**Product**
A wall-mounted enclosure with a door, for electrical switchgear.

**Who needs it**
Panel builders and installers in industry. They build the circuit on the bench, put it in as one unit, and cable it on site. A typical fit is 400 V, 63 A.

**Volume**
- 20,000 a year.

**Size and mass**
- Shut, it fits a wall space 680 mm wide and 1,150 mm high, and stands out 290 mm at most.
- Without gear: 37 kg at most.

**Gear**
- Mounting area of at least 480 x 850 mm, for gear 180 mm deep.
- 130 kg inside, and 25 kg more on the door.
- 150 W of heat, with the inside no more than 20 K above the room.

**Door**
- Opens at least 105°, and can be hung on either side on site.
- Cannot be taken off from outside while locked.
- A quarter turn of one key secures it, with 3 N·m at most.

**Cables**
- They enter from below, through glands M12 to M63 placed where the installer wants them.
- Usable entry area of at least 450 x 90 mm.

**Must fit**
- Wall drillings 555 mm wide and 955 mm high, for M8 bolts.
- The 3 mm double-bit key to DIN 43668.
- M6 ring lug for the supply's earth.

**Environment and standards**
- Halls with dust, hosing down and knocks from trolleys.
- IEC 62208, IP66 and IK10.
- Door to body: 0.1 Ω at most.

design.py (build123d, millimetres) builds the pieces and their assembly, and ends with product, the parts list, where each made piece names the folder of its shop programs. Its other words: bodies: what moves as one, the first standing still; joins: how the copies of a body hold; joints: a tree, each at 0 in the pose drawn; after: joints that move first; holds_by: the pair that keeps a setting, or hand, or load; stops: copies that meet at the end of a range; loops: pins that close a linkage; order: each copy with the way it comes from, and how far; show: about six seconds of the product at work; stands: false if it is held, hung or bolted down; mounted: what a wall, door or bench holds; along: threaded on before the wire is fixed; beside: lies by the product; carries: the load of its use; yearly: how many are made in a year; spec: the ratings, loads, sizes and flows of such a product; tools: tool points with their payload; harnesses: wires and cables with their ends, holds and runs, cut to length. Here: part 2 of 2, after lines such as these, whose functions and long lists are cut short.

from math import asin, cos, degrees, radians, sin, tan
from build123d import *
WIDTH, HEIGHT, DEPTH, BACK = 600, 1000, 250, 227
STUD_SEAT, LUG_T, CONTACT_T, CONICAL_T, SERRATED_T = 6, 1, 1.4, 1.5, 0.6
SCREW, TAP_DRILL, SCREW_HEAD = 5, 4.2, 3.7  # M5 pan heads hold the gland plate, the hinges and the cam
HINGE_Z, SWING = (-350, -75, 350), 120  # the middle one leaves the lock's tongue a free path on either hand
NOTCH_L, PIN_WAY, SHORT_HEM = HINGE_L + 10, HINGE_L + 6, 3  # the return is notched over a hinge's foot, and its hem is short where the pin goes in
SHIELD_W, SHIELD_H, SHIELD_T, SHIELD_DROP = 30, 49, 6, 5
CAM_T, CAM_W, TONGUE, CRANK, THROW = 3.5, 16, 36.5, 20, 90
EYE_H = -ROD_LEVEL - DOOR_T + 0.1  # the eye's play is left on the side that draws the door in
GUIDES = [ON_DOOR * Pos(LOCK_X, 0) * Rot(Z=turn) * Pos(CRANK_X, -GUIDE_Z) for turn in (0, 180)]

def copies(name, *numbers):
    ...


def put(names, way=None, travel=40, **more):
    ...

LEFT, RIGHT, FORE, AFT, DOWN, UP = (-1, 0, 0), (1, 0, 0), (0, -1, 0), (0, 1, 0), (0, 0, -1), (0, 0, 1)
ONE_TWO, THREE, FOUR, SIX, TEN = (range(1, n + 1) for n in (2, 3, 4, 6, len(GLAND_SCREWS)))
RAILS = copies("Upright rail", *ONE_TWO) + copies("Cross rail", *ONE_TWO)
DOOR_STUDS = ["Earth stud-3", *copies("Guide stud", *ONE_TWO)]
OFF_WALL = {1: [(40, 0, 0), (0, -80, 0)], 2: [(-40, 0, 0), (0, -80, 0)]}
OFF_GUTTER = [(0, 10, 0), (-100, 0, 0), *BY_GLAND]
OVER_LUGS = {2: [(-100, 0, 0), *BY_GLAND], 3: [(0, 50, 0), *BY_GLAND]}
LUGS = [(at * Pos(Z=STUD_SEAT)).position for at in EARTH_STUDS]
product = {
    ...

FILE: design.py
    "stops": [
        *[{"joint": "door", "at": SWING, "between": ["Door-1", leaf]} for leaf in copies("Body leaf", *THREE)],
        *[{"joint": "lock", "at": end, "between": ["Cam-1", "Lock housing-1"]} for end in (0, THROW)],
    ],
    "order": [
        put(["Body-1"]),
        {"group": "bottom", "steps": [put(["Bottom-1"]), put(copies("Gland nut", *TEN), UP)]},
        put(["Top-1"], UP), put(["@bottom"], DOWN),
        put(copies("Stud disc", *FOUR), FORE, 260),
        put(copies("Back stud", *FOUR), FORE, 260),
        *[put([f"Earth stud-{n}"], path=way) for n, way in OFF_WALL.items()],
        put(copies("Hinge plug", *SIX), path=[(0, -6, 0), (-4, 0, 0), (0, -40, 0)]),
        put(copies("Wall plug", *FOUR), AFT),
        put(["Mounting plate-1"], FORE, 260),
        put(copies("Washer M8", *FOUR), FORE, 260),  # their teeth lock the nuts and earth the plate
        put(copies("Nut M8", *FOUR), FORE, 260),
        *[put([c], path=OFF_WALL[1]) for c in ("Conical washer-1", "Nut M6-1")],  # for the supply's earth
        {"group": "door", "steps": [
            put(["Door-1"]),
            put(RAILS + DOOR_STUDS, AFT),
            put(copies("Door leaf", *THREE), path=[(-8, 8, 0), (0, 40, 0)]),
            *[put(copies("Hinge bush", *SIX[first::2]), path=[(0, 0, way), (-4, 0, 0), (0, 40, 0)]) for first, way in ((0, 8), (1, -8))],
            put(["Door gasket-1"], AFT),
            put(["Lock gasket-1"], FORE),
            put(["Lock housing-1"], FORE),
            put(["Lock nut-1"], AFT),
            put(["O-ring-1"], FORE),
            put(["Lock insert-1"], FORE),
            put(copies("Rod guide", *ONE_TWO), AFT),
            {"group": "cam", "steps": [put(["Cam-1"]), put(["Cam shoe-1"], UP)]},
            put(["@cam"], AFT),
            put(["Lock rod-1"], path=[(0, 0, -25), (0, 40, 0)]),
            put(["Lock rod-2"], path=[(0, 0, 25), (0, 40, 0)], turn={"at": (GUIDES[1] * Pos(Z=EYE_H)).position, "axis": LEFT, "angle": 0.15}),  # its eye is lifted over the shoe
            *[put([f"Rod cap-{n}"], path=[(0, 0, way), (0, 40, 0)]) for n, way in ((1, 10), (2, -10))],
            *[put([f"Pivot washer-{n}"], path=[(way, 0, 0), (0, 40, 0)]) for n, way in ((1, 15), (2, -15))],
            *[put([f"Pivot pin-{n}"], path=[(0, -12, 0), (way, 0, 0), (0, 50, 0)]) for n, way in ((1, 15), (2, -15))],
            *[put([f"Pivot clip-{n}"], path=[(0, 0, way), (0, 40, 0)]) for n, way in ((1, -8), (2, 8))],
            put(["Cam washer-1"], AFT),
            put(["Cam screw-1"], AFT),
            put(copies("Body leaf", *THREE), path=[(-4, 2, 0), (0, 40, 0)]),
            put(copies("Hinge pin", *THREE), path=[(0, 0, PIN_WAY), (-4, 0, 0), (0, 40, 0)]),
            put(copies("Hinge clip", *THREE), AFT)]},
        put(["@door"], path=[(4, -6, 0), (0, -40, 0)]),  # the leaves' feet go in under the sealing lip
        # The door is swung open for the hinges' screws and the earth lead; their way is taken through the gland opening
        *[put(copies(name, *count), path=OFF_GUTTER) for name, count in (("Hinge pad", THREE), ("Hinge plate", THREE), ("Sealing washer", SIX), ("Hinge screw", SIX))],
        *[put([f"{name}-{n}"], path=way) for n, way in OVER_LUGS.items() for name in ("Conical washer", "Nut M6")],
        {"group": "gland plate", "steps": [put(["Gland plate-1"]), put(["Gland gasket-1"], UP)]},
        put(["@gland plate"], DOWN),
        put(copies("Serrated washer", *TEN), DOWN),  # their teeth cut the paint and earth the plate
        put(copies("Gland screw", *TEN), DOWN),
        put(["Key-1"], UP),
    ],
    "show": [{"move": {"door": SWING}, "seconds": 2}, {"move": {"door": 0}, "seconds": 2}, {"move": {"lock": THROW}, "seconds": 1}, {"move": {"lock": 0}, "seconds": 1}],
    "harnesses": [{
        "name": "Door earth", "after": "Hinge screw-6",
        "ends": {"body": {"on": "Earth stud-2", "by": "ring M6", "at": LUGS[1], "out": DOWN, "row": LEFT},
                 "door": {"on": "Earth stud-3", "by": "ring M6", "at": LUGS[2], "out": DOWN, "row": AFT}},
        "runs": [["body", 260, (LUGS[1] + LUGS[2]) / 2 + (-10, 15, -110), "door"]],
        "wires": [["PE", "body.1", "door.1", "6 mm2 green-yellow flex"]]}],
    "carries": [{"on": ["Mounting plate-1"], "newtons": 1500}, {"on": ["Door-1"], "newtons": 300}],
    # The box is sold empty: volts, amps, ka and watts_lost are those of the gear that it usually takes
    "spec": {"size": [WIDTH, DEPTH + SHIELD_T, HEIGHT + SERRATED_T + SCREW_HEAD], "grams": 33300, "ip": 66, "volts": 400, "amps": 63, "hz": 50, "ka": 10, "watts_lost": 150, "cooling": "AN",
             "mates": [["Earth stud-1", "stud M6"], ["Back stud-1", "stud M8"], ["Body-1", "holes 555x955"], ["Lock insert-1", "double-bit key 3"]],
             "swap": {"pull": FORE, "grip": "Mounting plate-1", "release": "lock", "live": False, "tools": True}},  # after the lock, four nuts free the plate
    "stands": False,
    "mounted": ["Body-1"],  # drawn as sold; on the wall, M8 bolts with sealing washers replace the wall plugs
    "beside": ["Key-1"],
}
